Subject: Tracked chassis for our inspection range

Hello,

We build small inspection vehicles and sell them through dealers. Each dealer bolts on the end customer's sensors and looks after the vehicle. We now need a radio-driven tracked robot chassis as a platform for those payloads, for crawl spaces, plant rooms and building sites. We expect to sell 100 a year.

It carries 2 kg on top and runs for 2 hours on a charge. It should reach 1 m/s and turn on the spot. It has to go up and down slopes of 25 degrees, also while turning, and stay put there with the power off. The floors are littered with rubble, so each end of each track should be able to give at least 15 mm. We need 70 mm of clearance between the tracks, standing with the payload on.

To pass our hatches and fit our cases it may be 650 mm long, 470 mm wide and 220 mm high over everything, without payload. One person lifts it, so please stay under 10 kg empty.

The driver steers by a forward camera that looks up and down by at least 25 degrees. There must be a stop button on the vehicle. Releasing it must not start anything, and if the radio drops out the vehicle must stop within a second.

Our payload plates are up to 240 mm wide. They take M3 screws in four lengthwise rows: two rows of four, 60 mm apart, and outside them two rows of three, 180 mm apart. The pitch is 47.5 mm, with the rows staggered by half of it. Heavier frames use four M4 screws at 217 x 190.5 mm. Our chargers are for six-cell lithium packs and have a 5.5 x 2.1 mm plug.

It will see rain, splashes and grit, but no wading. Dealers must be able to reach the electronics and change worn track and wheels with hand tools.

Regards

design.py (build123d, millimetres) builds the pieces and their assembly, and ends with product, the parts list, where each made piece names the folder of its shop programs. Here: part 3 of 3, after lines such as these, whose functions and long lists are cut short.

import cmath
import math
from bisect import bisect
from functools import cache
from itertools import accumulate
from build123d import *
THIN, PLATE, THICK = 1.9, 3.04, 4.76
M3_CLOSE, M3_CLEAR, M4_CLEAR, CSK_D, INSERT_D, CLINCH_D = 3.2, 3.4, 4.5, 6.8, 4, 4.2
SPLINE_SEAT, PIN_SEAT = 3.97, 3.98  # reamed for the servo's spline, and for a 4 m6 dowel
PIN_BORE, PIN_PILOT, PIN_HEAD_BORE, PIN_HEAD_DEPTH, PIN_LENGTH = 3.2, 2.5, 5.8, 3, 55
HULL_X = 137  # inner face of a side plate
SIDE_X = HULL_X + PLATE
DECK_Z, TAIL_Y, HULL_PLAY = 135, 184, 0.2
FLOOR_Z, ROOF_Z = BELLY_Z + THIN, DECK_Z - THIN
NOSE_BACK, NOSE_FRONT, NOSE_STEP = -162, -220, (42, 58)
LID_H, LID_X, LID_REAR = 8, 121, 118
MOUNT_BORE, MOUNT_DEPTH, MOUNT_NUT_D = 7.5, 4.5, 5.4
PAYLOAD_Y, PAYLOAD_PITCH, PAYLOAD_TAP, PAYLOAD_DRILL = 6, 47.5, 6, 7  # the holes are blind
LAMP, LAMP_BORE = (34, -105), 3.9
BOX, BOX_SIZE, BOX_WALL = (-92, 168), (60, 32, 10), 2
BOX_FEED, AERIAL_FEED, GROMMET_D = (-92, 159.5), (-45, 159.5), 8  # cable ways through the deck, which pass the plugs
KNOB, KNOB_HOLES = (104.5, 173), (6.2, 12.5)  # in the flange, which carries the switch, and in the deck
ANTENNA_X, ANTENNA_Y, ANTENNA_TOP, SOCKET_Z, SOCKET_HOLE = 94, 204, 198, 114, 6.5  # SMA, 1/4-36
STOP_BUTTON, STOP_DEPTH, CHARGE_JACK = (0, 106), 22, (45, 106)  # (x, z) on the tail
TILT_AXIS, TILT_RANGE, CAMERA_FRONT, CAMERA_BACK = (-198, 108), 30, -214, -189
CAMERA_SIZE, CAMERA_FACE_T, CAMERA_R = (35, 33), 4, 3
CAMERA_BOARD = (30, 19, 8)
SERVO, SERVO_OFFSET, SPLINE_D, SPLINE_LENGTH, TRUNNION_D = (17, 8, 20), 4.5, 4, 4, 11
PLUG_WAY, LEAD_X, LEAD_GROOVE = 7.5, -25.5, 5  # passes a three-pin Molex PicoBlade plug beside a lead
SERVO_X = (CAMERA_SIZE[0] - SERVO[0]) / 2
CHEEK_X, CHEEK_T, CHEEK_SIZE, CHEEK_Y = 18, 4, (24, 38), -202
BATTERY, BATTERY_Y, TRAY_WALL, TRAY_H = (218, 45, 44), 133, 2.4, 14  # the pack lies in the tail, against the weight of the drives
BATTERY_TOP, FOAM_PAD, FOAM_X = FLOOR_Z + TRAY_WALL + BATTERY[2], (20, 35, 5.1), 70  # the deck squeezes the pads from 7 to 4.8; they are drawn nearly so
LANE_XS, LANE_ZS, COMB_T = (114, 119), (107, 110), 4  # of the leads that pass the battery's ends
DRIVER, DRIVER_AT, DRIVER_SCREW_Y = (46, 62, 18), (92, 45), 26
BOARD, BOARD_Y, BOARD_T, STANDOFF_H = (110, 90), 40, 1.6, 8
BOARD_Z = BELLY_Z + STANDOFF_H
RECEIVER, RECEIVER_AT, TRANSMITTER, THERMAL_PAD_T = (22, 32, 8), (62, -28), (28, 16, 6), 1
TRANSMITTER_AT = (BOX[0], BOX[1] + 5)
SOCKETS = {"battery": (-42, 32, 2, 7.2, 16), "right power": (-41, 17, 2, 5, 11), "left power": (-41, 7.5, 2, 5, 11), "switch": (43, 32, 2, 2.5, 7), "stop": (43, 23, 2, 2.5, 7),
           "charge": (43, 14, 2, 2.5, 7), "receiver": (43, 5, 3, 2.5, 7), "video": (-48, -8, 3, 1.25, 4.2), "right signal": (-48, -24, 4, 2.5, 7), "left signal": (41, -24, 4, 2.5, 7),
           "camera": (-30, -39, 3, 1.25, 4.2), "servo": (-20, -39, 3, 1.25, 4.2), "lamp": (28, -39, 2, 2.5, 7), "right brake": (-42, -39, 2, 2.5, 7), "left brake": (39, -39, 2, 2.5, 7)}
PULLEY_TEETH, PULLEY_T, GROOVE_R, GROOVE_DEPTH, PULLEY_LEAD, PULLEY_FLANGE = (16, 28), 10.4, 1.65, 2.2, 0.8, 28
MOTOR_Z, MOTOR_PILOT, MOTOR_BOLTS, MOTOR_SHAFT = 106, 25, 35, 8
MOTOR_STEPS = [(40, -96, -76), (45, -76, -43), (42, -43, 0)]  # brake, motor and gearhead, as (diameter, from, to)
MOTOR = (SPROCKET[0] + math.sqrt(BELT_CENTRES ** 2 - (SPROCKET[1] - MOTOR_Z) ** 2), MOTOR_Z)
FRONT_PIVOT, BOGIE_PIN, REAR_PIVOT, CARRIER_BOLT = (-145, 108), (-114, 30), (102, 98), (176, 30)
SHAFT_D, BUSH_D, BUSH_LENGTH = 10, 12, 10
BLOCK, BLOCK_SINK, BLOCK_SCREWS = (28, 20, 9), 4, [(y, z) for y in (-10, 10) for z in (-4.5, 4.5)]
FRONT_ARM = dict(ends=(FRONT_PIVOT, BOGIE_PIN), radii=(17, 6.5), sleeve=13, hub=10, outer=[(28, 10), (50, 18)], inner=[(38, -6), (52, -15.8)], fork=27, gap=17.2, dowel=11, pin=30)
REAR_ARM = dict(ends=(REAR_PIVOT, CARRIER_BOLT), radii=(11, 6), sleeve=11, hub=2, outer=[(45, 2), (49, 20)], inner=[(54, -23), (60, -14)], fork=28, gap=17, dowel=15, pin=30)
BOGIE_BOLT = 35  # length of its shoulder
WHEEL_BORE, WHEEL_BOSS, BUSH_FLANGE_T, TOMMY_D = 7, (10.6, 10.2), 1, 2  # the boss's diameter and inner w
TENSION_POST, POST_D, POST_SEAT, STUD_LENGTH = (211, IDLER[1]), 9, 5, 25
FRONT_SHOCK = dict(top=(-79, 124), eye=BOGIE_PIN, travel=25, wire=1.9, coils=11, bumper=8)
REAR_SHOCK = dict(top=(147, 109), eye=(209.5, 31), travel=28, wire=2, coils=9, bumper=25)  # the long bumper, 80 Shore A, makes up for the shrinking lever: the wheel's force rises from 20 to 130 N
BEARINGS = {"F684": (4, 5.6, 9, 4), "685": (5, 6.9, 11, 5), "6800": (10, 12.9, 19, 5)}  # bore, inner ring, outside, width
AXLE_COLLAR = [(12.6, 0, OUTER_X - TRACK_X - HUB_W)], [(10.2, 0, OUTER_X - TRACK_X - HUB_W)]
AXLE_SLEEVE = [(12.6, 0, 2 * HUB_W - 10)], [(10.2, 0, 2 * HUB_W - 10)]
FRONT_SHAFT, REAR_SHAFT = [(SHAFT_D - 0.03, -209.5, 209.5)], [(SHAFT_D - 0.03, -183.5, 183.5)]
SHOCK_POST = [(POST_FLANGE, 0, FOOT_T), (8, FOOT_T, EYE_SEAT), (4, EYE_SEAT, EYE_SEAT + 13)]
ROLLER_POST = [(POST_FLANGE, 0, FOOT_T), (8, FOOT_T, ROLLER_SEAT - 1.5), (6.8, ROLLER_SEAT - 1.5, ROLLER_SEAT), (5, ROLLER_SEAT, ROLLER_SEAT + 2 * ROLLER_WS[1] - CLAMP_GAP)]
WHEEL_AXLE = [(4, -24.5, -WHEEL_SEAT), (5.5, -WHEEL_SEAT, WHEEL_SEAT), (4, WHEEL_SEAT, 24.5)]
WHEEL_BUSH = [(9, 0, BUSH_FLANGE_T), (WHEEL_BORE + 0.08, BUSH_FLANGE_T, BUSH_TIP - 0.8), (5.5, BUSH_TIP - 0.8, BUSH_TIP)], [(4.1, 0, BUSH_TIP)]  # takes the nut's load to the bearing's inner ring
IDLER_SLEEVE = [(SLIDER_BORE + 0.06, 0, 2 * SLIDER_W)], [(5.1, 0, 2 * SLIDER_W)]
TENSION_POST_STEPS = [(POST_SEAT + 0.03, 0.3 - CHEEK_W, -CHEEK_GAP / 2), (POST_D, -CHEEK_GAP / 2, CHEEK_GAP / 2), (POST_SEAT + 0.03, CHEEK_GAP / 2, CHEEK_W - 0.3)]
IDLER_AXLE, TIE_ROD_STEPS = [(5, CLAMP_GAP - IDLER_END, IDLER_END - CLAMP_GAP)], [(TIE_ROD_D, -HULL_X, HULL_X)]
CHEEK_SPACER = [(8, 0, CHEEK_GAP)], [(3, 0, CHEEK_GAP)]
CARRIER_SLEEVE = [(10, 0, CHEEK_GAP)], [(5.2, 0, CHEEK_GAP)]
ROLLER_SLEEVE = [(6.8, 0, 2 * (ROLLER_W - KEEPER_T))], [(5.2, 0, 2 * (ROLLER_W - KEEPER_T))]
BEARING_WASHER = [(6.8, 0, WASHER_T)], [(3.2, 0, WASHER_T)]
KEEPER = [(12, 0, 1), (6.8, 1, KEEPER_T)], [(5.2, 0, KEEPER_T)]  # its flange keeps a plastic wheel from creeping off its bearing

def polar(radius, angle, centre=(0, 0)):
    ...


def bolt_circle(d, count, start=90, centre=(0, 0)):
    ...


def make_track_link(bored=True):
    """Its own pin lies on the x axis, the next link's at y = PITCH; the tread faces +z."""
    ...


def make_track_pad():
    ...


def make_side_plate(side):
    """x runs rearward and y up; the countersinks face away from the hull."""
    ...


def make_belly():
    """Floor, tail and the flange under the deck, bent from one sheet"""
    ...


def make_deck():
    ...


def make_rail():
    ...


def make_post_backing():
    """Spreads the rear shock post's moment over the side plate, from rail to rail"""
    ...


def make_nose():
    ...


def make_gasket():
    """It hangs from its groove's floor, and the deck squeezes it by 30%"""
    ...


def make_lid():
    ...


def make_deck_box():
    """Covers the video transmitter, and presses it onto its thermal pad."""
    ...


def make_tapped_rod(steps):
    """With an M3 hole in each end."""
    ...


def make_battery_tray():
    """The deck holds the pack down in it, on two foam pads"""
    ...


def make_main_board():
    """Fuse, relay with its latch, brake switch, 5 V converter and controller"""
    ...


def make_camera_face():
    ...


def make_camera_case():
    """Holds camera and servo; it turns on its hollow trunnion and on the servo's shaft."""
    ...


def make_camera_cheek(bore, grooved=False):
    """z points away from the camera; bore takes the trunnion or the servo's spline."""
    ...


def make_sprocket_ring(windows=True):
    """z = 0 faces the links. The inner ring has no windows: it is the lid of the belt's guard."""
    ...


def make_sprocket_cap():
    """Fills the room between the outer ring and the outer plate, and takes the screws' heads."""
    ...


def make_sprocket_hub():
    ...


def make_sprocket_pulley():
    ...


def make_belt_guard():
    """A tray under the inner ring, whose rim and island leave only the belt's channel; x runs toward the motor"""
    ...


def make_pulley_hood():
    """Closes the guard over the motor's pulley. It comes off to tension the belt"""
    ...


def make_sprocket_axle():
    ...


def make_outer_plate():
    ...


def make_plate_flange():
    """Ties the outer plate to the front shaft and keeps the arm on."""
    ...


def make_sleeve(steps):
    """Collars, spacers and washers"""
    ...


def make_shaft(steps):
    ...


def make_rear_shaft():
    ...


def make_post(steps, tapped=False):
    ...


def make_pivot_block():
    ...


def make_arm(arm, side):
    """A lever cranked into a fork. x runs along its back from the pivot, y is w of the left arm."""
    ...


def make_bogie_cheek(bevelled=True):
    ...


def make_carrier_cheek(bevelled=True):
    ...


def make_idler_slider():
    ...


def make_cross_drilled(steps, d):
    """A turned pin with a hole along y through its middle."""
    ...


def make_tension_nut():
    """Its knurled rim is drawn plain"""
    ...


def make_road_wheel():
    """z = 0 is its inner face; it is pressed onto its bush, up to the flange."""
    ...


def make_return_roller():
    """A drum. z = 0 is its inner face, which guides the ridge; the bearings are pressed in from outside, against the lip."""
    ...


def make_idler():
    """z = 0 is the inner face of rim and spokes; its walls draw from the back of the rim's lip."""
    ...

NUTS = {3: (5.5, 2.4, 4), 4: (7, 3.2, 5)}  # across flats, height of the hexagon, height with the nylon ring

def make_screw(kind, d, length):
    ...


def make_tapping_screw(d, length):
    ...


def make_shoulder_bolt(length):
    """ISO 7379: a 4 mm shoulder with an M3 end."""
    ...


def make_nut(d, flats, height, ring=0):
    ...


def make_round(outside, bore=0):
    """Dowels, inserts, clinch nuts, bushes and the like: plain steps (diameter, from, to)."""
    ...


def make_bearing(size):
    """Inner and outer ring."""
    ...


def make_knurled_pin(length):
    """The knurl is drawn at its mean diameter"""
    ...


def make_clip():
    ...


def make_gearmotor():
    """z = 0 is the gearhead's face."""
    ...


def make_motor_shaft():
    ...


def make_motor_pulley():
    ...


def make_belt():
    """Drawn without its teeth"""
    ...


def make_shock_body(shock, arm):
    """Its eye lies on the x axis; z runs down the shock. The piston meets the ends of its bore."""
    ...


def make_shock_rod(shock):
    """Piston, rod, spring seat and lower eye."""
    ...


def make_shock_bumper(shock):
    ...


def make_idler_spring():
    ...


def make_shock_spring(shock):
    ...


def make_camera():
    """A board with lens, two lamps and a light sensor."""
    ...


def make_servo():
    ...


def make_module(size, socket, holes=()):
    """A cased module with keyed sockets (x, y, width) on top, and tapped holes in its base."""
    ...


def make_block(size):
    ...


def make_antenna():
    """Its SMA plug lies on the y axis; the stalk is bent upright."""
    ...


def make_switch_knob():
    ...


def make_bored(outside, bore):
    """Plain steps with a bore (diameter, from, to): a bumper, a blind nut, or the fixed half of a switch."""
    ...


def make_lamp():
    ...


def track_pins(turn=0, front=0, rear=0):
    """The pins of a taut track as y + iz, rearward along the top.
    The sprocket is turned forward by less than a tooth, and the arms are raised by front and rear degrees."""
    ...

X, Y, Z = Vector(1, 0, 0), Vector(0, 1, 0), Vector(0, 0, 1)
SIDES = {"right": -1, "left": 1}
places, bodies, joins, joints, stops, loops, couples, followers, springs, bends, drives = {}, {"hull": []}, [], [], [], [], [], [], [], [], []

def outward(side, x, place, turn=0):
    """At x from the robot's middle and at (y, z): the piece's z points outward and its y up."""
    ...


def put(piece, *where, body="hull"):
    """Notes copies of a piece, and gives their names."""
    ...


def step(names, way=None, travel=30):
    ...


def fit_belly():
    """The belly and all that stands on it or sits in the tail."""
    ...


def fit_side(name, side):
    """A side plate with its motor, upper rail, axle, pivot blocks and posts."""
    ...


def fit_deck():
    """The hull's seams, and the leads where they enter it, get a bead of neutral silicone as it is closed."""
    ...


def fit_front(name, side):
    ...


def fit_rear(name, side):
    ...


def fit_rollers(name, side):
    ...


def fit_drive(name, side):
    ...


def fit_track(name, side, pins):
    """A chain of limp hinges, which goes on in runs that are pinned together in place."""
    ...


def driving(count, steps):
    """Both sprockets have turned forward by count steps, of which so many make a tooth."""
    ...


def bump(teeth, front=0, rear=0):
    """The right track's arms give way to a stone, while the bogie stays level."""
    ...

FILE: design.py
def cable(d, finish, *corners, moving=0):
    """Runs straight between its corners and rounds each of them at three diameters; the first few may lie in the camera's head."""
    points = [Vector(*corner) for corner in corners]
    runs = [b - a for a, b in zip(points, points[1:])]
    backs = [0, *(3 * d * math.tan(math.radians(a.get_angle(b)) / 2) for a, b in zip(runs, runs[1:])), 0]
    through = []
    for k, run in enumerate(runs):
        way = run.normalized()
        for point, body in ((points[k] + way * backs[k], k), (points[k + 1] - way * backs[k + 1], k + 1)):
            if not through or (point - Vector(*through[-1][1])).length > 0.5:
                through.append(["camera tilt" if body < moving else "hull", [round(v, 2) for v in point], [round(v, 3) for v in way]])
    return {"d": d, "finish": finish, "through": through}


def from_socket(name, height, pin=None):
    """The first two corners of a cable that rises from a socket of the main board."""
    x, y, pins, pitch, top = SOCKETS[name]
    x += pitch * ((pins - 1) / 2 if pin is None else pin)
    return (x, BOARD_Y + y, BOARD_Z + BOARD_T + top), (x, BOARD_Y + y, height)


def down_to(x, y, z, height):
    return (x, y, height), (x, y, z)


def wiring():
    black, red, grey, plug_z = "black rubber", "red rubber", "grey rubber", FLOOR_Z + DRIVER[2] + 4
    front, rear, (tilt_y, tilt_z) = DRIVER_AT[1] - DRIVER_SCREW_Y, DRIVER_AT[1] + DRIVER_SCREW_Y, TILT_AXIS
    cables = []
    for pin, colour in enumerate((black, red)):
        start = from_socket("battery", 119, pin)
        cables += [cable(3.4, colour, *start, (start[0][0], BATTERY_Y - BATTERY[1] / 2, 119)),
                   cable(2.6, colour, *from_socket("right power", 116 + 4 * pin, pin), *down_to(-DRIVER_AT[0] - 9 - 4 * pin, rear, plug_z, 116 + 4 * pin)),
                   cable(2.6, colour, *from_socket("left power", 128 - 4 * pin, pin), *down_to(DRIVER_AT[0] + 13 - 4 * pin, rear, plug_z, 128 - 4 * pin))]
    for name, side in SIDES.items():
        (brake_d, *brake), (motor_d, *motor), _ = MOTOR_STEPS
        brake_x, motor_x = (side * (HULL_X + sum(ends) / 2) for ends in (brake, motor))
        cables += [cable(2.5, grey, *from_socket(f"{name} signal", 112), *down_to(side * (DRIVER_AT[0] - 11), rear, plug_z, 112 + 9 * (side > 0))),
                   cable(5, black, (motor_x, *polar(motor_d / 2, 20, MOTOR)), (motor_x, -135, 122), *down_to(side * DRIVER_AT[0], front, plug_z, 122)),
                   cable(2.5, black, (brake_x, *polar(brake_d / 2, 20, MOTOR)), (brake_x, -145, 119), *from_socket(f"{name} brake", 112)[::-1])]
    for name, start, dz in (("camera", [(-6, CAMERA_FRONT + CAMERA_FACE_T + CAMERA_BOARD[2], tilt_z + 1)], 1), ("servo", [(SERVO_X - SERVO[0] / 2, tilt_y, tilt_z - 1)], -1)):
        turn_in = [(start[0][0], tilt_y, tilt_z + dz)] if name == "camera" else []
        inside, past = [(-CHEEK_X + 2, tilt_y, tilt_z + dz), (LEAD_X, tilt_y, tilt_z + dz), (LEAD_X, NOSE_BACK, tilt_z + dz)], tilt_z + 8 * dz  # over and under the front shaft
        cables += [cable(1.3, grey, *start, *turn_in, *inside, (LEAD_X, NOSE_BACK + 10, past), *from_socket(name, past)[::-1], moving=2 + len(turn_in))]
    (inner, outer), (low, high), behind = LANE_XS, LANE_ZS, BOX_FEED[1]
    lane = lambda x, z, start: [(x, y, z) for y in (start, BATTERY_Y + 12)]
    aerial = RECEIVER_AT[1] + RECEIVER[1] / 2
    return cables + [
        # The lamp's lead lies in a loop, so that the lid can be laid beside the hatch before it is unplugged.
        cable(2, black, *from_socket("lamp", 104), (LAMP[0] - 5, -120, 90), (LAMP[0] - 20, -120, 90), (LAMP[0] - 30, -25, 90), (LAMP[0] - 45, -25, 96), (LAMP[0] - 45, LAMP[1], 102), (*LAMP, 116), (*LAMP, DECK_Z + LID_H - 5.2)),
        cable(2.5, black, *from_socket("switch", low), (70, 86, low), *lane(outer, low, 86), (outer + 2, KNOB[1], 102), (*KNOB, 102), (*KNOB, ROOF_Z - 16)),
        cable(2.5, black, *from_socket("stop", 112), (70, 91, 112), (inner, 91, 112), *lane(inner, low, 112), (inner, 166, 98), (32, 166, 98), (20, 166, STOP_BUTTON[1]), (STOP_BUTTON[0] + 7, 166, STOP_BUTTON[1])),
        cable(2.5, black, *from_socket("charge", 116), (72, 86, 116), (inner, 95, 116), *lane(inner, high, 116), (inner, 161, high), (CHARGE_JACK[0], 161, CHARGE_JACK[1]), (CHARGE_JACK[0], TAIL_Y - 13, CHARGE_JACK[1])),
        cable(2, grey, *from_socket("receiver", 106), (58, 30, 106), *down_to(RECEIVER_AT[0], RECEIVER_AT[1] - 12, FLOOR_Z + RECEIVER[2] + 4, 106)),
        cable(1.4, black, (RECEIVER_AT[0], aerial, FLOOR_Z + 5), (RECEIVER_AT[0], aerial + 12, FLOOR_Z + 5), (outer, aerial + 12, FLOOR_Z + 5), (outer, 50, high), *lane(outer, high, 100),
              (outer, 164, SOCKET_Z), (ANTENNA_X, 164, SOCKET_Z), (ANTENNA_X, TAIL_Y - 11, SOCKET_Z)),
        cable(1.8, grey, *from_socket("video", 108), (-inner, 45, low), *lane(-inner, low, 100), (-inner, behind, low), (*BOX_FEED, low), (*BOX_FEED, DECK_Z + 6), (BOX[0], TRANSMITTER_AT[1] - TRANSMITTER[1] / 2, DECK_Z + 6)),
        cable(1.4, black, (BOX[0] + TRANSMITTER[0] / 2, BOX[1] + 4, DECK_Z + 3.5), (BOX[0] + 38, BOX[1] + 4, DECK_Z + 3.5), (*AERIAL_FEED, DECK_Z + 6), (*AERIAL_FEED, 120),
              (-62, 164, SOCKET_Z), (-ANTENNA_X, 164, SOCKET_Z), (-ANTENNA_X, TAIL_Y - 11, SOCKET_Z))]


def copies(piece, shape):
    return [shape.moved(place) for place in places[piece]]


def made(material, finish, *names):
    return {name: {"folder": name.lower().replace(" ", "_"), "material": material, "finish": finish} for name in names}


def bought(what, *names, **more):
    return {name: {"bought": what, **more} for name in names}


def thread(d, pitch, start, end, male=False, at=(0, 0)):
    return {"male": male, "d": d, "pitch": pitch, "from": [*at, start], "to": [*at, end]}


if __name__ == "__main__":
    order = fit_belly() + fit_side("left", 1) + fit_side("right", -1)
    order += [step(put("Front shaft", outward(1, 0, FRONT_PIVOT)) + put("Rear shaft", outward(1, 0, REAR_PIVOT)), X, 440),
              step(put("Set screw", *[Pos(side * (SIDE_X + BLOCK[2] / 2), y, z + BLOCK[1] / 2) for side in SIDES.values() for y, z in (FRONT_PIVOT, REAR_PIVOT)]), Z, 40), *fit_deck()]
    for name, side in SIDES.items():
        order += fit_front(name, side) + fit_rear(name, side) + fit_rollers(name, side) + fit_drive(name, side) + fit_track(name, side, track_pins())
    rings = {size: make_bearing(size) for size in BEARINGS}
    assembly = Compound(children=[
        *copies("Track link", make_track_link()),  # Track link
        *copies("Track pad", make_track_pad()),  # Track pad
        *copies("Track pin", make_screw("cap", 3, PIN_LENGTH)),  # Track pin
        *copies("Belly", make_belly()),  # Belly
        *copies("Deck", make_deck()),  # Deck
        *copies("Left side plate", make_side_plate(1)),  # Left side plate
        *copies("Right side plate", make_side_plate(-1)),  # Right side plate
        *copies("Rail", make_rail()),  # Rail
        *copies("Post backing", make_post_backing()),  # Post backing
        *copies("Nose", make_nose()),  # Nose
        *copies("Lid", make_lid()),  # Lid
        *copies("Deck box", make_deck_box()),  # Deck box
        *copies("Tie rod", make_tapped_rod(TIE_ROD_STEPS)),  # Tie rod
        *copies("Battery tray", make_battery_tray()),  # Battery tray
        *copies("Main board", make_main_board()),  # Main board
        *copies("Camera case", make_camera_case()),  # Camera case
        *copies("Camera face", make_camera_face()),  # Camera face
        *copies("Servo cheek", make_camera_cheek(SPLINE_SEAT)),  # Servo cheek
        *copies("Trunnion cheek", make_camera_cheek(TRUNNION_D + 0.5, grooved=True)),  # Trunnion cheek
        *copies("Sprocket ring", make_sprocket_ring()),  # Sprocket ring
        *copies("Inner sprocket ring", make_sprocket_ring(windows=False)),  # Inner sprocket ring
        *copies("Sprocket cap", make_sprocket_cap()),  # Sprocket cap
        *copies("Sprocket hub", make_sprocket_hub()),  # Sprocket hub
        *copies("Sprocket pulley", make_sprocket_pulley()),  # Sprocket pulley
        *copies("Belt guard", make_belt_guard()),  # Belt guard
        *copies("Pulley hood", make_pulley_hood()),  # Pulley hood
        *copies("Sprocket axle", make_sprocket_axle()),  # Sprocket axle
        *copies("Axle collar", make_sleeve(AXLE_COLLAR)),  # Axle collar

        *copies("Axle sleeve", make_sleeve(AXLE_SLEEVE)),  # Axle sleeve
        *copies("Outer plate", make_outer_plate()),  # Outer plate
        *copies("Plate flange", make_plate_flange()),  # Plate flange
        *copies("Front shaft", make_shaft(FRONT_SHAFT)),  # Front shaft
        *copies("Rear shaft", make_rear_shaft()),  # Rear shaft
        *copies("Pivot block", make_pivot_block()),  # Pivot block
        *copies("Shock post", make_post(SHOCK_POST)),  # Shock post
        *copies("Roller post", make_post(ROLLER_POST, tapped=True)),  # Roller post
        *copies("Left front arm", make_arm(FRONT_ARM, 1)),  # Left front arm
        *copies("Right front arm", make_arm(FRONT_ARM, -1)),  # Right front arm
        *copies("Left rear arm", make_arm(REAR_ARM, 1)),  # Left rear arm
        *copies("Right rear arm", make_arm(REAR_ARM, -1)),  # Right rear arm
        *copies("Bogie cheek", make_bogie_cheek()),  # Bogie cheek
        *copies("Carrier cheek", make_carrier_cheek()),  # Carrier cheek
        *copies("Cheek spacer", make_sleeve(CHEEK_SPACER)),  # Cheek spacer
        *copies("Carrier sleeve", make_sleeve(CARRIER_SLEEVE)),  # Carrier sleeve
        *copies("Wheel axle", make_cross_drilled(WHEEL_AXLE, TOMMY_D)),  # Wheel axle
        *copies("Wheel bush", make_sleeve(WHEEL_BUSH)),  # Wheel bush
        *copies("Idler axle", make_tapped_rod(IDLER_AXLE)),  # Idler axle
        *copies("Idler slider", make_idler_slider()),  # Idler slider
        *copies("Idler sleeve", make_sleeve(IDLER_SLEEVE)),  # Idler sleeve
        *copies("Idler spring", make_idler_spring()),  # Idler spring
        *copies("Tension post", make_cross_drilled(TENSION_POST_STEPS, 4)),  # Tension post
        *copies("Tension nut", make_tension_nut()),  # Tension nut
        *copies("Road wheel", make_road_wheel()),  # Road wheel
        *copies("Idler", make_idler()),  # Idler
        *copies("Return roller", make_return_roller()),  # Return roller
        *copies("Roller sleeve", make_sleeve(ROLLER_SLEEVE)),  # Roller sleeve
        *copies("Keeper", make_sleeve(KEEPER)),  # Keeper
        *copies("Bearing washer", make_sleeve(BEARING_WASHER)),  # Bearing washer
        *copies("Gearmotor", make_gearmotor()),  # Gearmotor
        *copies("Gearmotor shaft", make_motor_shaft()),  # Gearmotor shaft
        *copies("Motor pulley", make_motor_pulley()),  # Motor pulley
        *copies("Belt", make_belt()),  # Belt
        *copies("Front shock body", make_shock_body(FRONT_SHOCK, FRONT_ARM)),  # Front shock body
        *copies("Front shock rod", make_shock_rod(FRONT_SHOCK)),  # Front shock rod
        *copies("Front shock spring", make_shock_spring(FRONT_SHOCK)),  # Front shock spring
        *copies("Front shock bumper", make_shock_bumper(FRONT_SHOCK)),  # Front shock bumper
        *copies("Rear shock body", make_shock_body(REAR_SHOCK, REAR_ARM)),  # Rear shock body
        *copies("Rear shock rod", make_shock_rod(REAR_SHOCK)),  # Rear shock rod
        *copies("Rear shock spring", make_shock_spring(REAR_SHOCK)),  # Rear shock spring
        *copies("Rear shock bumper", make_shock_bumper(REAR_SHOCK)),  # Rear shock bumper
        *copies("Battery", make_module(BATTERY, [])),  # Battery
        *copies("Battery pad", make_block(FOAM_PAD)),  # Battery pad
        *copies("Hatch gasket", make_gasket()),  # Hatch gasket
        *copies("Thermal pad", make_block((*TRANSMITTER[:2], THERMAL_PAD_T))),  # Thermal pad
        *copies("Motor driver", make_module(DRIVER, [(0, -26, 30), (-11, 26, 14), (11, 26, 12)], [(0, -DRIVER_SCREW_Y), (0, DRIVER_SCREW_Y)])),  # Motor driver
        *copies("Receiver", make_module(RECEIVER, [(0, -12, 12)])),  # Receiver
        *copies("Video transmitter", make_block(TRANSMITTER)),  # Video transmitter
        *copies("Camera", make_camera()),  # Camera
        *copies("Servo", make_servo()),  # Servo
        *copies("Servo shaft", make_round([(SPLINE_D, SERVO_X + 0.1, SERVO_X + SERVO[0] / 2 + SPLINE_LENGTH)])),  # Servo shaft
        *copies("Antenna", make_antenna()),  # Antenna
        *copies("Antenna socket", make_round([(4, -11, -THIN - 2), (9, -THIN - 2, -THIN), (6.35, -THIN, 6.9)])),  # Antenna socket
        *copies("Socket nut", make_nut(6.35, 8, 1.8)),  # Socket nut
        *copies("Main switch", make_bored([(14, -16, -THIN), (6, -THIN, 3.5)], (3.2, -6, 4))),  # Main switch
        *copies("Main switch spindle", make_round([(3.1, -5.9, THIN + 6.5)])),  # Main switch spindle
        *copies("Switch knob", make_switch_knob()),  # Switch knob
        *copies("Stop button", make_bored([(14, -STOP_DEPTH, -12), (16, -12, 0), (19, 0, 3)], (8.1, -11, 3))),  # Stop button
        *copies("Stop button cap", make_round([(8, -8, 6), (24, 6, 13)])),  # Stop button cap
        *copies("Button nut", make_nut(16, 19, 3)),  # Button nut
        *copies("Charge jack", make_bored([(6.5, -13, -8), (8, -8, 0), (10, 0, 2)], (5.5, -8.5, 2))),  # Charge jack
        *copies("Lamp", make_lamp()),  # Lamp
        *copies("Arm bush", make_round([(BUSH_D, 1 - BUSH_LENGTH, 0), (18, 0, 1)], SHAFT_D + 0.04)),  # Arm bush
        *copies("Bogie bolt", make_shoulder_bolt(BOGIE_BOLT)),  # Bogie bolt
        *copies("Bearing F684 inner ring", rings["F684"][0]),  # Bearing F684 inner ring
        *copies("Bearing F684 outer ring", rings["F684"][1]),  # Bearing F684 outer ring
        *copies("Bearing 685 inner ring", rings["685"][0]),  # Bearing 685 inner ring
        *copies("Bearing 685 outer ring", rings["685"][1]),  # Bearing 685 outer ring
        *copies("Bearing 6800 inner ring", rings["6800"][0]),  # Bearing 6800 inner ring
        *copies("Bearing 6800 outer ring", rings["6800"][1]),  # Bearing 6800 outer ring
        *copies("Sprocket screw", make_screw("cap", 3, 60)),  # Sprocket screw
        *copies("Flange screw", make_screw("cap", 3, 6)),  # Flange screw
        *copies("Block screw", make_screw("cap", 3, 8)),  # Block screw
        *copies("Backing screw", make_screw("cap", 3, 12)),  # Backing screw
        *copies("Carrier bolt", make_screw("cap", 4, 40)),  # Carrier bolt
        *copies("Panel screw", make_screw("button", 3, 6)),  # Panel screw
        *copies("Carrier screw", make_screw("button", 3, 8)),  # Carrier screw
        *copies("Lid screw", make_screw("button", 3, 12)),  # Lid screw
        *copies("Box screw", make_screw("button", 3, 14)),  # Box screw
        *copies("Side screw", make_screw("sunk", 3, 8)),  # Side screw
        *copies("Set screw", make_screw("set", 4, 5)),  # Set screw
        *copies("Tension stud", make_screw("set", 4, STUD_LENGTH)),  # Tension stud
        *copies("Camera screw", make_tapping_screw(2.2, 6.5)),  # Camera screw
        *copies("Cheek screw", make_tapping_screw(2.2, 16)),  # Cheek screw
        *copies("Lock nut M3", make_nut(3, *NUTS[3])),  # Lock nut M3
        *copies("Lock nut M4", make_nut(4, *NUTS[4])),  # Lock nut M4
        *copies("Switch nut", make_nut(6, 10, 3)),  # Switch nut
        *copies("Jack nut", make_nut(8, 13, 4)),  # Jack nut
        *copies("Front fork pin", make_knurled_pin(FRONT_ARM["pin"])),  # Front fork pin
        *copies("Rear fork pin", make_knurled_pin(REAR_ARM["pin"])),  # Rear fork pin
        *copies("Shock pin", make_round([(4, 0, 16)])),  # Shock pin
        *copies("Shaft clip", make_clip()),  # Shaft clip
        *copies("Clinch nut", make_round([(CLINCH_D, -0.9, 0), (6.3, 0, 1.5)], 3)),  # Clinch nut
        *copies("Payload nut", make_bored([(MOUNT_NUT_D + 0.04, -1.4, 0), (8.8, 0, 3), (6, 3, 11)], (4, -1.4, 9))),  # Payload nut
        *copies("Standoff", make_round([(CLINCH_D, 0, STANDOFF_H)], 3)),  # Standoff
        *copies("Grommet", make_round([(GROMMET_D + 2, -1, 0), (GROMMET_D, 0, THIN), (GROMMET_D + 2, THIN, THIN + 1)], 2)),  # Grommet
        *copies("Insert", make_round([(INSERT_D, -4, 0)], 3)),  # Insert
    ])

    ANODISED, PLASTIC, STEEL = "#303030 anodised aluminium", "#303030 plastic", "blackened steel"
    GEARMOTOR = "flat 45 mm outer-rotor brushless DC motor 24 V 80 W 4560 rpm 0.167 N m with Hall sensors, spring-applied brake 24 V 4 W 0.1 N m and 10:1 planetary gearhead, 42 mm"
    DRIVEN_TEETH, TOOTH_STEPS, LIFTS = 3, 9, 7
    stones = [bump(DRIVEN_TEETH, **{end: round(shock["travel"] * (1 - abs(k) / LIFTS), 2)}) for end, shock in (("front", FRONT_SHOCK), ("rear", REAR_SHOCK)) for k in range(1 - LIFTS, LIFTS + 1)]
    product = {
        "name": "Tracked robot chassis platform",
        "yearly": 100,
        "pieces": {
            **made("aluminium 5052-H32", ANODISED, "Belly", "Deck", "Left side plate", "Right side plate", "Outer plate"),
            **made("aluminium 6061-T6", ANODISED, "Rail", "Pivot block", "Plate flange", "Sprocket ring", "Sprocket pulley", "Axle collar", "Axle sleeve", "Bogie cheek", "Carrier cheek", "Cheek spacer", "Carrier sleeve", "Roller sleeve", "Keeper", "Bearing washer"),
            **made("aluminium 6061-T6", ANODISED, "Post backing", "Inner sprocket ring", "Sprocket cap", "Wheel bush", "Idler sleeve", "Tension nut"), **made("spring steel", STEEL, "Idler spring"),
            **made("stainless steel 303", STEEL, "Front shaft", "Rear shaft", "Sprocket axle", "Idler axle", "Tension post"),
            **made("alloy steel 42CrMo4", STEEL, "Tie rod", "Shock post", "Roller post", "Wheel axle"),  # from heat-treated bar, black zinc plated
            **made("PETG", PLASTIC, "Nose", "Deck box", "Belt guard", "Pulley hood", "Battery tray", "Camera case", "Camera face", "Servo cheek", "Trunnion cheek", "Left front arm", "Right front arm", "Left rear arm", "Right rear arm"),
            **made("ASA", PLASTIC, "Lid"), **made("acetal (POM)", PLASTIC, "Sprocket hub", "Road wheel", "Return roller", "Idler", "Idler slider"),
            **made("PA6", PLASTIC, "Track link"), **made("rubber NR", "#2c2c2c rubber", "Track pad"), **made("FR4", "green plastic", "Main board"),
            **bought(GEARMOTOR, "Gearmotor", grams=600, finish="dark grey paint", threads=[thread(3, 0.5, 0, -7, at=p) for p in bolt_circle(MOTOR_BOLTS, 4)]),
            **bought(GEARMOTOR, "Gearmotor shaft", grams=16, finish="steel"),
            **bought("timing pulley HTD 5M 16 teeth, bore 8", "Motor pulley", material="aluminium 6061-T6", finish=ANODISED, threads=[{"male": False, "d": 4, "pitch": 0.7, "from": [0, 8.5, PULLEY_T + 4.5], "to": [0, 4, PULLEY_T + 4.5]}]),
            **bought("timing belt HTD 235-5M-9", "Belt", material="rubber CR", finish="black rubber", grams=9),
            **{f"{end} shock {part}": {"bought": f"oil-filled coil-over shock 100 mm with rubber bump stop, {rating}", "grams": grams, "finish": finish, **more}
               for end, rating in (("Front", "stroke 27, spring 4.3 N/mm, free length 65"), ("Rear", "stroke 16, spring 6.6 N/mm, free length 60"))
               for part, grams, finish, more in (("body", 14, ANODISED, {}), ("rod", 7, STEEL, {}), ("spring", 11, "steel", {}), ("bumper", 1, "black rubber", {"material": "rubber NBR"}))},
            **bought("lithium-ion battery 6S2P 21700, 22.2 V 8 Ah, with protection board and thermistor", "Battery", grams=900, finish="blue plastic"),
            **bought("self-adhesive EPDM foam tape 20 x 7", "Battery pad", material="foam", finish="black rubber", grams=1),
            **bought("self-adhesive closed-cell EPDM foam tape 4 x 2", "Hatch gasket", material="foam", finish="black rubber", grams=1),
            **bought("self-adhesive thermal pad 1.2 mm, 3 W/mK", "Thermal pad", material="silicone", finish="grey rubber", grams=1),
            **bought("brushless motor driver 12-30 V 15 A with Hall inputs and short-circuit braking", "Motor driver", grams=85, finish="aluminium", threads=[thread(3, 0.5, 0, 6, at=(0, y)) for y in (-DRIVER_SCREW_Y, DRIVER_SCREW_Y)]),
            **bought("radio receiver 2.4 GHz 5 V 0.5 W", "Receiver", grams=9, finish="black plastic"),
            **bought("video transmitter 5.8 GHz 5 V 1.5 W", "Video transmitter", grams=7, finish="aluminium"),
            **bought("board camera 5 V 1.5 W with two LED lamps and light sensor", "Camera", grams=10, finish="#5a5a5a glass"),
            **bought("sub-micro servo 20 x 8 x 17 without ears, 5 V 0.07 N m", "Servo", grams=4, finish="black plastic"), **bought("sub-micro servo 20 x 8 x 17 without ears, 5 V 0.07 N m", "Servo shaft", grams=1, finish="steel"),
            **bought("stalk antenna with SMA plug", "Antenna", grams=9, finish=PLASTIC, threads=[{"male": False, "d": 6.35, "pitch": 0.706, "from": [0, 2.5, 0], "to": [0, 7, 0]}]),
            **bought("SMA bulkhead socket with lead", "Antenna socket", grams=4, finish="brass", threads=[thread(6.35, 0.706, -THIN, 7, True)]),
            **bought("SMA panel nut 1/4-36", "Socket nut", material="brass C360", finish="brass", threads=[thread(6.35, 0.706, 0, 1.8)]),
            **bought("rotary switch, on-off, 30 V 1 A", "Main switch", grams=7, finish="black plastic", threads=[thread(6, 0.75, -THIN, 3.5, True)]), **bought("rotary switch, on-off, 30 V 1 A", "Main switch spindle", grams=1, finish="steel"),
            **bought("fluted push-on knob 13.6", "Switch knob", grams=1, finish=PLASTIC),
            **bought("latching emergency stop button 16 mm, 30 V 3 A", "Stop button", grams=14, finish="black plastic", threads=[thread(16, 1, 0, -12, True)]), **bought("latching emergency stop button 16 mm, 30 V 3 A", "Stop button cap", grams=4, finish="red plastic"),
            **bought("panel nut M16x1", "Button nut", material="brass C360", finish="steel", threads=[thread(16, 1, 0, 3)]),
            **bought("JACK 5.5x2.1", "Charge jack"), **bought("LED 3", "Lamp", finish="#3c3c3c glass"),
            **bought("flanged polymer bush 10 x 12 x 10", "Arm bush", material="acetal (POM)", finish=PLASTIC),
            **bought(f"shoulder bolt ISO 7379 4 x {BOGIE_BOLT}, M3", "Bogie bolt", material="alloy steel 42CrMo4", finish=STEEL, threads=[thread(3, 0.5, -BOGIE_BOLT, -BOGIE_BOLT - 7, True)]),
            **bought(f"cap screw M3 x {PIN_LENGTH} with plain shank, forming its own thread", "Track pin", material="bolt steel 23MnB4", finish=STEEL, threads=[thread(3, -0.5, 18 - PIN_LENGTH, -PIN_LENGTH, True)]),
            **{f"{end} fork pin": {"bought": f"pin 4 x {arm['pin']}, knurled at one end", "material": "stainless steel 303", "finish": STEEL} for end, arm in (("Front", FRONT_ARM), ("Rear", REAR_ARM))},
            **bought("flanged ball bearing F684-2RS 4 x 9 x 4", "Bearing F684 inner ring", "Bearing F684 outer ring", material="bearing steel 100Cr6", finish=STEEL),
            **{f"Bearing {size} {ring} ring": {"bought": f"BEARING {size}", "finish": STEEL} for size in ("685", "6800") for ring in ("inner", "outer")},
            **bought("blind self-clinching nut M4", "Payload nut", material="stainless steel 303", finish=STEEL, threads=[thread(4, 0.7, -1.4, 9)]),
            # Screws that go into tapped metal are set with medium thread locker.
            **{name: {"bought": what, "finish": STEEL} for name, what in {
                "Sprocket screw": "ISO4762 M3x60", "Flange screw": "ISO4762 M3x6", "Block screw": "ISO4762 M3x8", "Backing screw": "ISO4762 M3x12", "Carrier bolt": "ISO4762 M4x40",
                "Panel screw": "ISO7380 M3x6", "Carrier screw": "ISO7380 M3x8", "Lid screw": "ISO7380 M3x12", "Box screw": "ISO7380 M3x14", "Side screw": "ISO10642 M3x8",
                "Set screw": "ISO4026 M4x5", "Tension stud": f"ISO4026 M4x{STUD_LENGTH}", "Camera screw": "TAPPING 2.2x6.5", "Cheek screw": "TAPPING 2.2x16",
                "Lock nut M3": "ISO10511 M3", "Lock nut M4": "ISO10511 M4", "Switch nut": "ISO4035 M6x0.75", "Jack nut": "ISO4035 M8x1",
                "Shock pin": "ISO2338 4x16", "Shaft clip": "DIN6799 8", "Clinch nut": "CLINCH M3", "Standoff": "STANDOFF M3x8"}.items()},
            **bought("INSERT M3x4", "Insert"), **bought("split rubber grommet for an 8 mm hole, bore 2", "Grommet", material="rubber EPDM", finish="black rubber"),
        },
        "bodies": bodies, "joins": joins, "joints": joints, "stops": stops, "loops": loops, "couples": couples, "followers": followers, "springs": springs, "bends": bends, "drives": drives, "order": order,
        # Supply rails
        #   battery   22.2 V (25.2 V full), 22 A at peak: pack -> XT60 -> 25 A blade fuse
        #   drive     the same, behind the 30 A relay -> two XT30 -> the motor drivers, 4.5 A rated and 11 A at peak each
        #   switched  the same, 0.8 A: 2 A fuse -> main switch -> 5 V converter; the charge jack feeds 1.5 A back through that fuse and a transistor that works as a diode without its drop
        #   safe      the same, 0.4 A: switched -> stop button -> relay coil and the two brake coils, each through its own transistor and all through the latch
        #   5 V       converter, 2 A: controller, receiver, camera, servo, video transmitter and lamp
        # Each gearmotor hangs on its own driver by one cable with three phases and five Hall leads, and its brake on the main board by a two-core cable;
        # a four-core cable brings speed and direction to the driver and takes back the Hall pulses. Camera and servo are fed through the hollow trunnion.
        # The latch is held only by the drive rail, so releasing the button starts nothing: the controller, which reads the safe rail, must first see
        # the sticks at rest and a new start command. It ramps the speed at 2 m/s2 at most, and stops and brakes within 0.8 s of losing the radio.
        "cables": wiring(),
        "rolls": {"along": [0, -1, 0], "wheels": []},
        "tools": [{"on": "Lid-1", "at": [0, PAYLOAD_Y, DECK_Z + LID_H], "payload_kg": 2}],
        "carries": [{"on": ["Lid-1"], "newtons": 20}],
        "show": [*[{"move": driving(k, TOOTH_STEPS), "seconds": 0.08, "steady": True} for k in range(1, DRIVEN_TEETH * TOOTH_STEPS + 1)],
                 *[{"move": move, "seconds": 0.07, "steady": True} for move in stones],
                 {"move": {"camera tilt": -TILT_RANGE}, "seconds": 0.6}, {"move": {"camera tilt": TILT_RANGE}, "seconds": 1}, {"move": {"camera tilt": 0}, "seconds": 0.5}],
        "spec": {"grams": 9000, "size": [422, 582, 198], "volts": 22.2, "watts": 85, "run_hours": 2},  # the mass is an estimate
    }
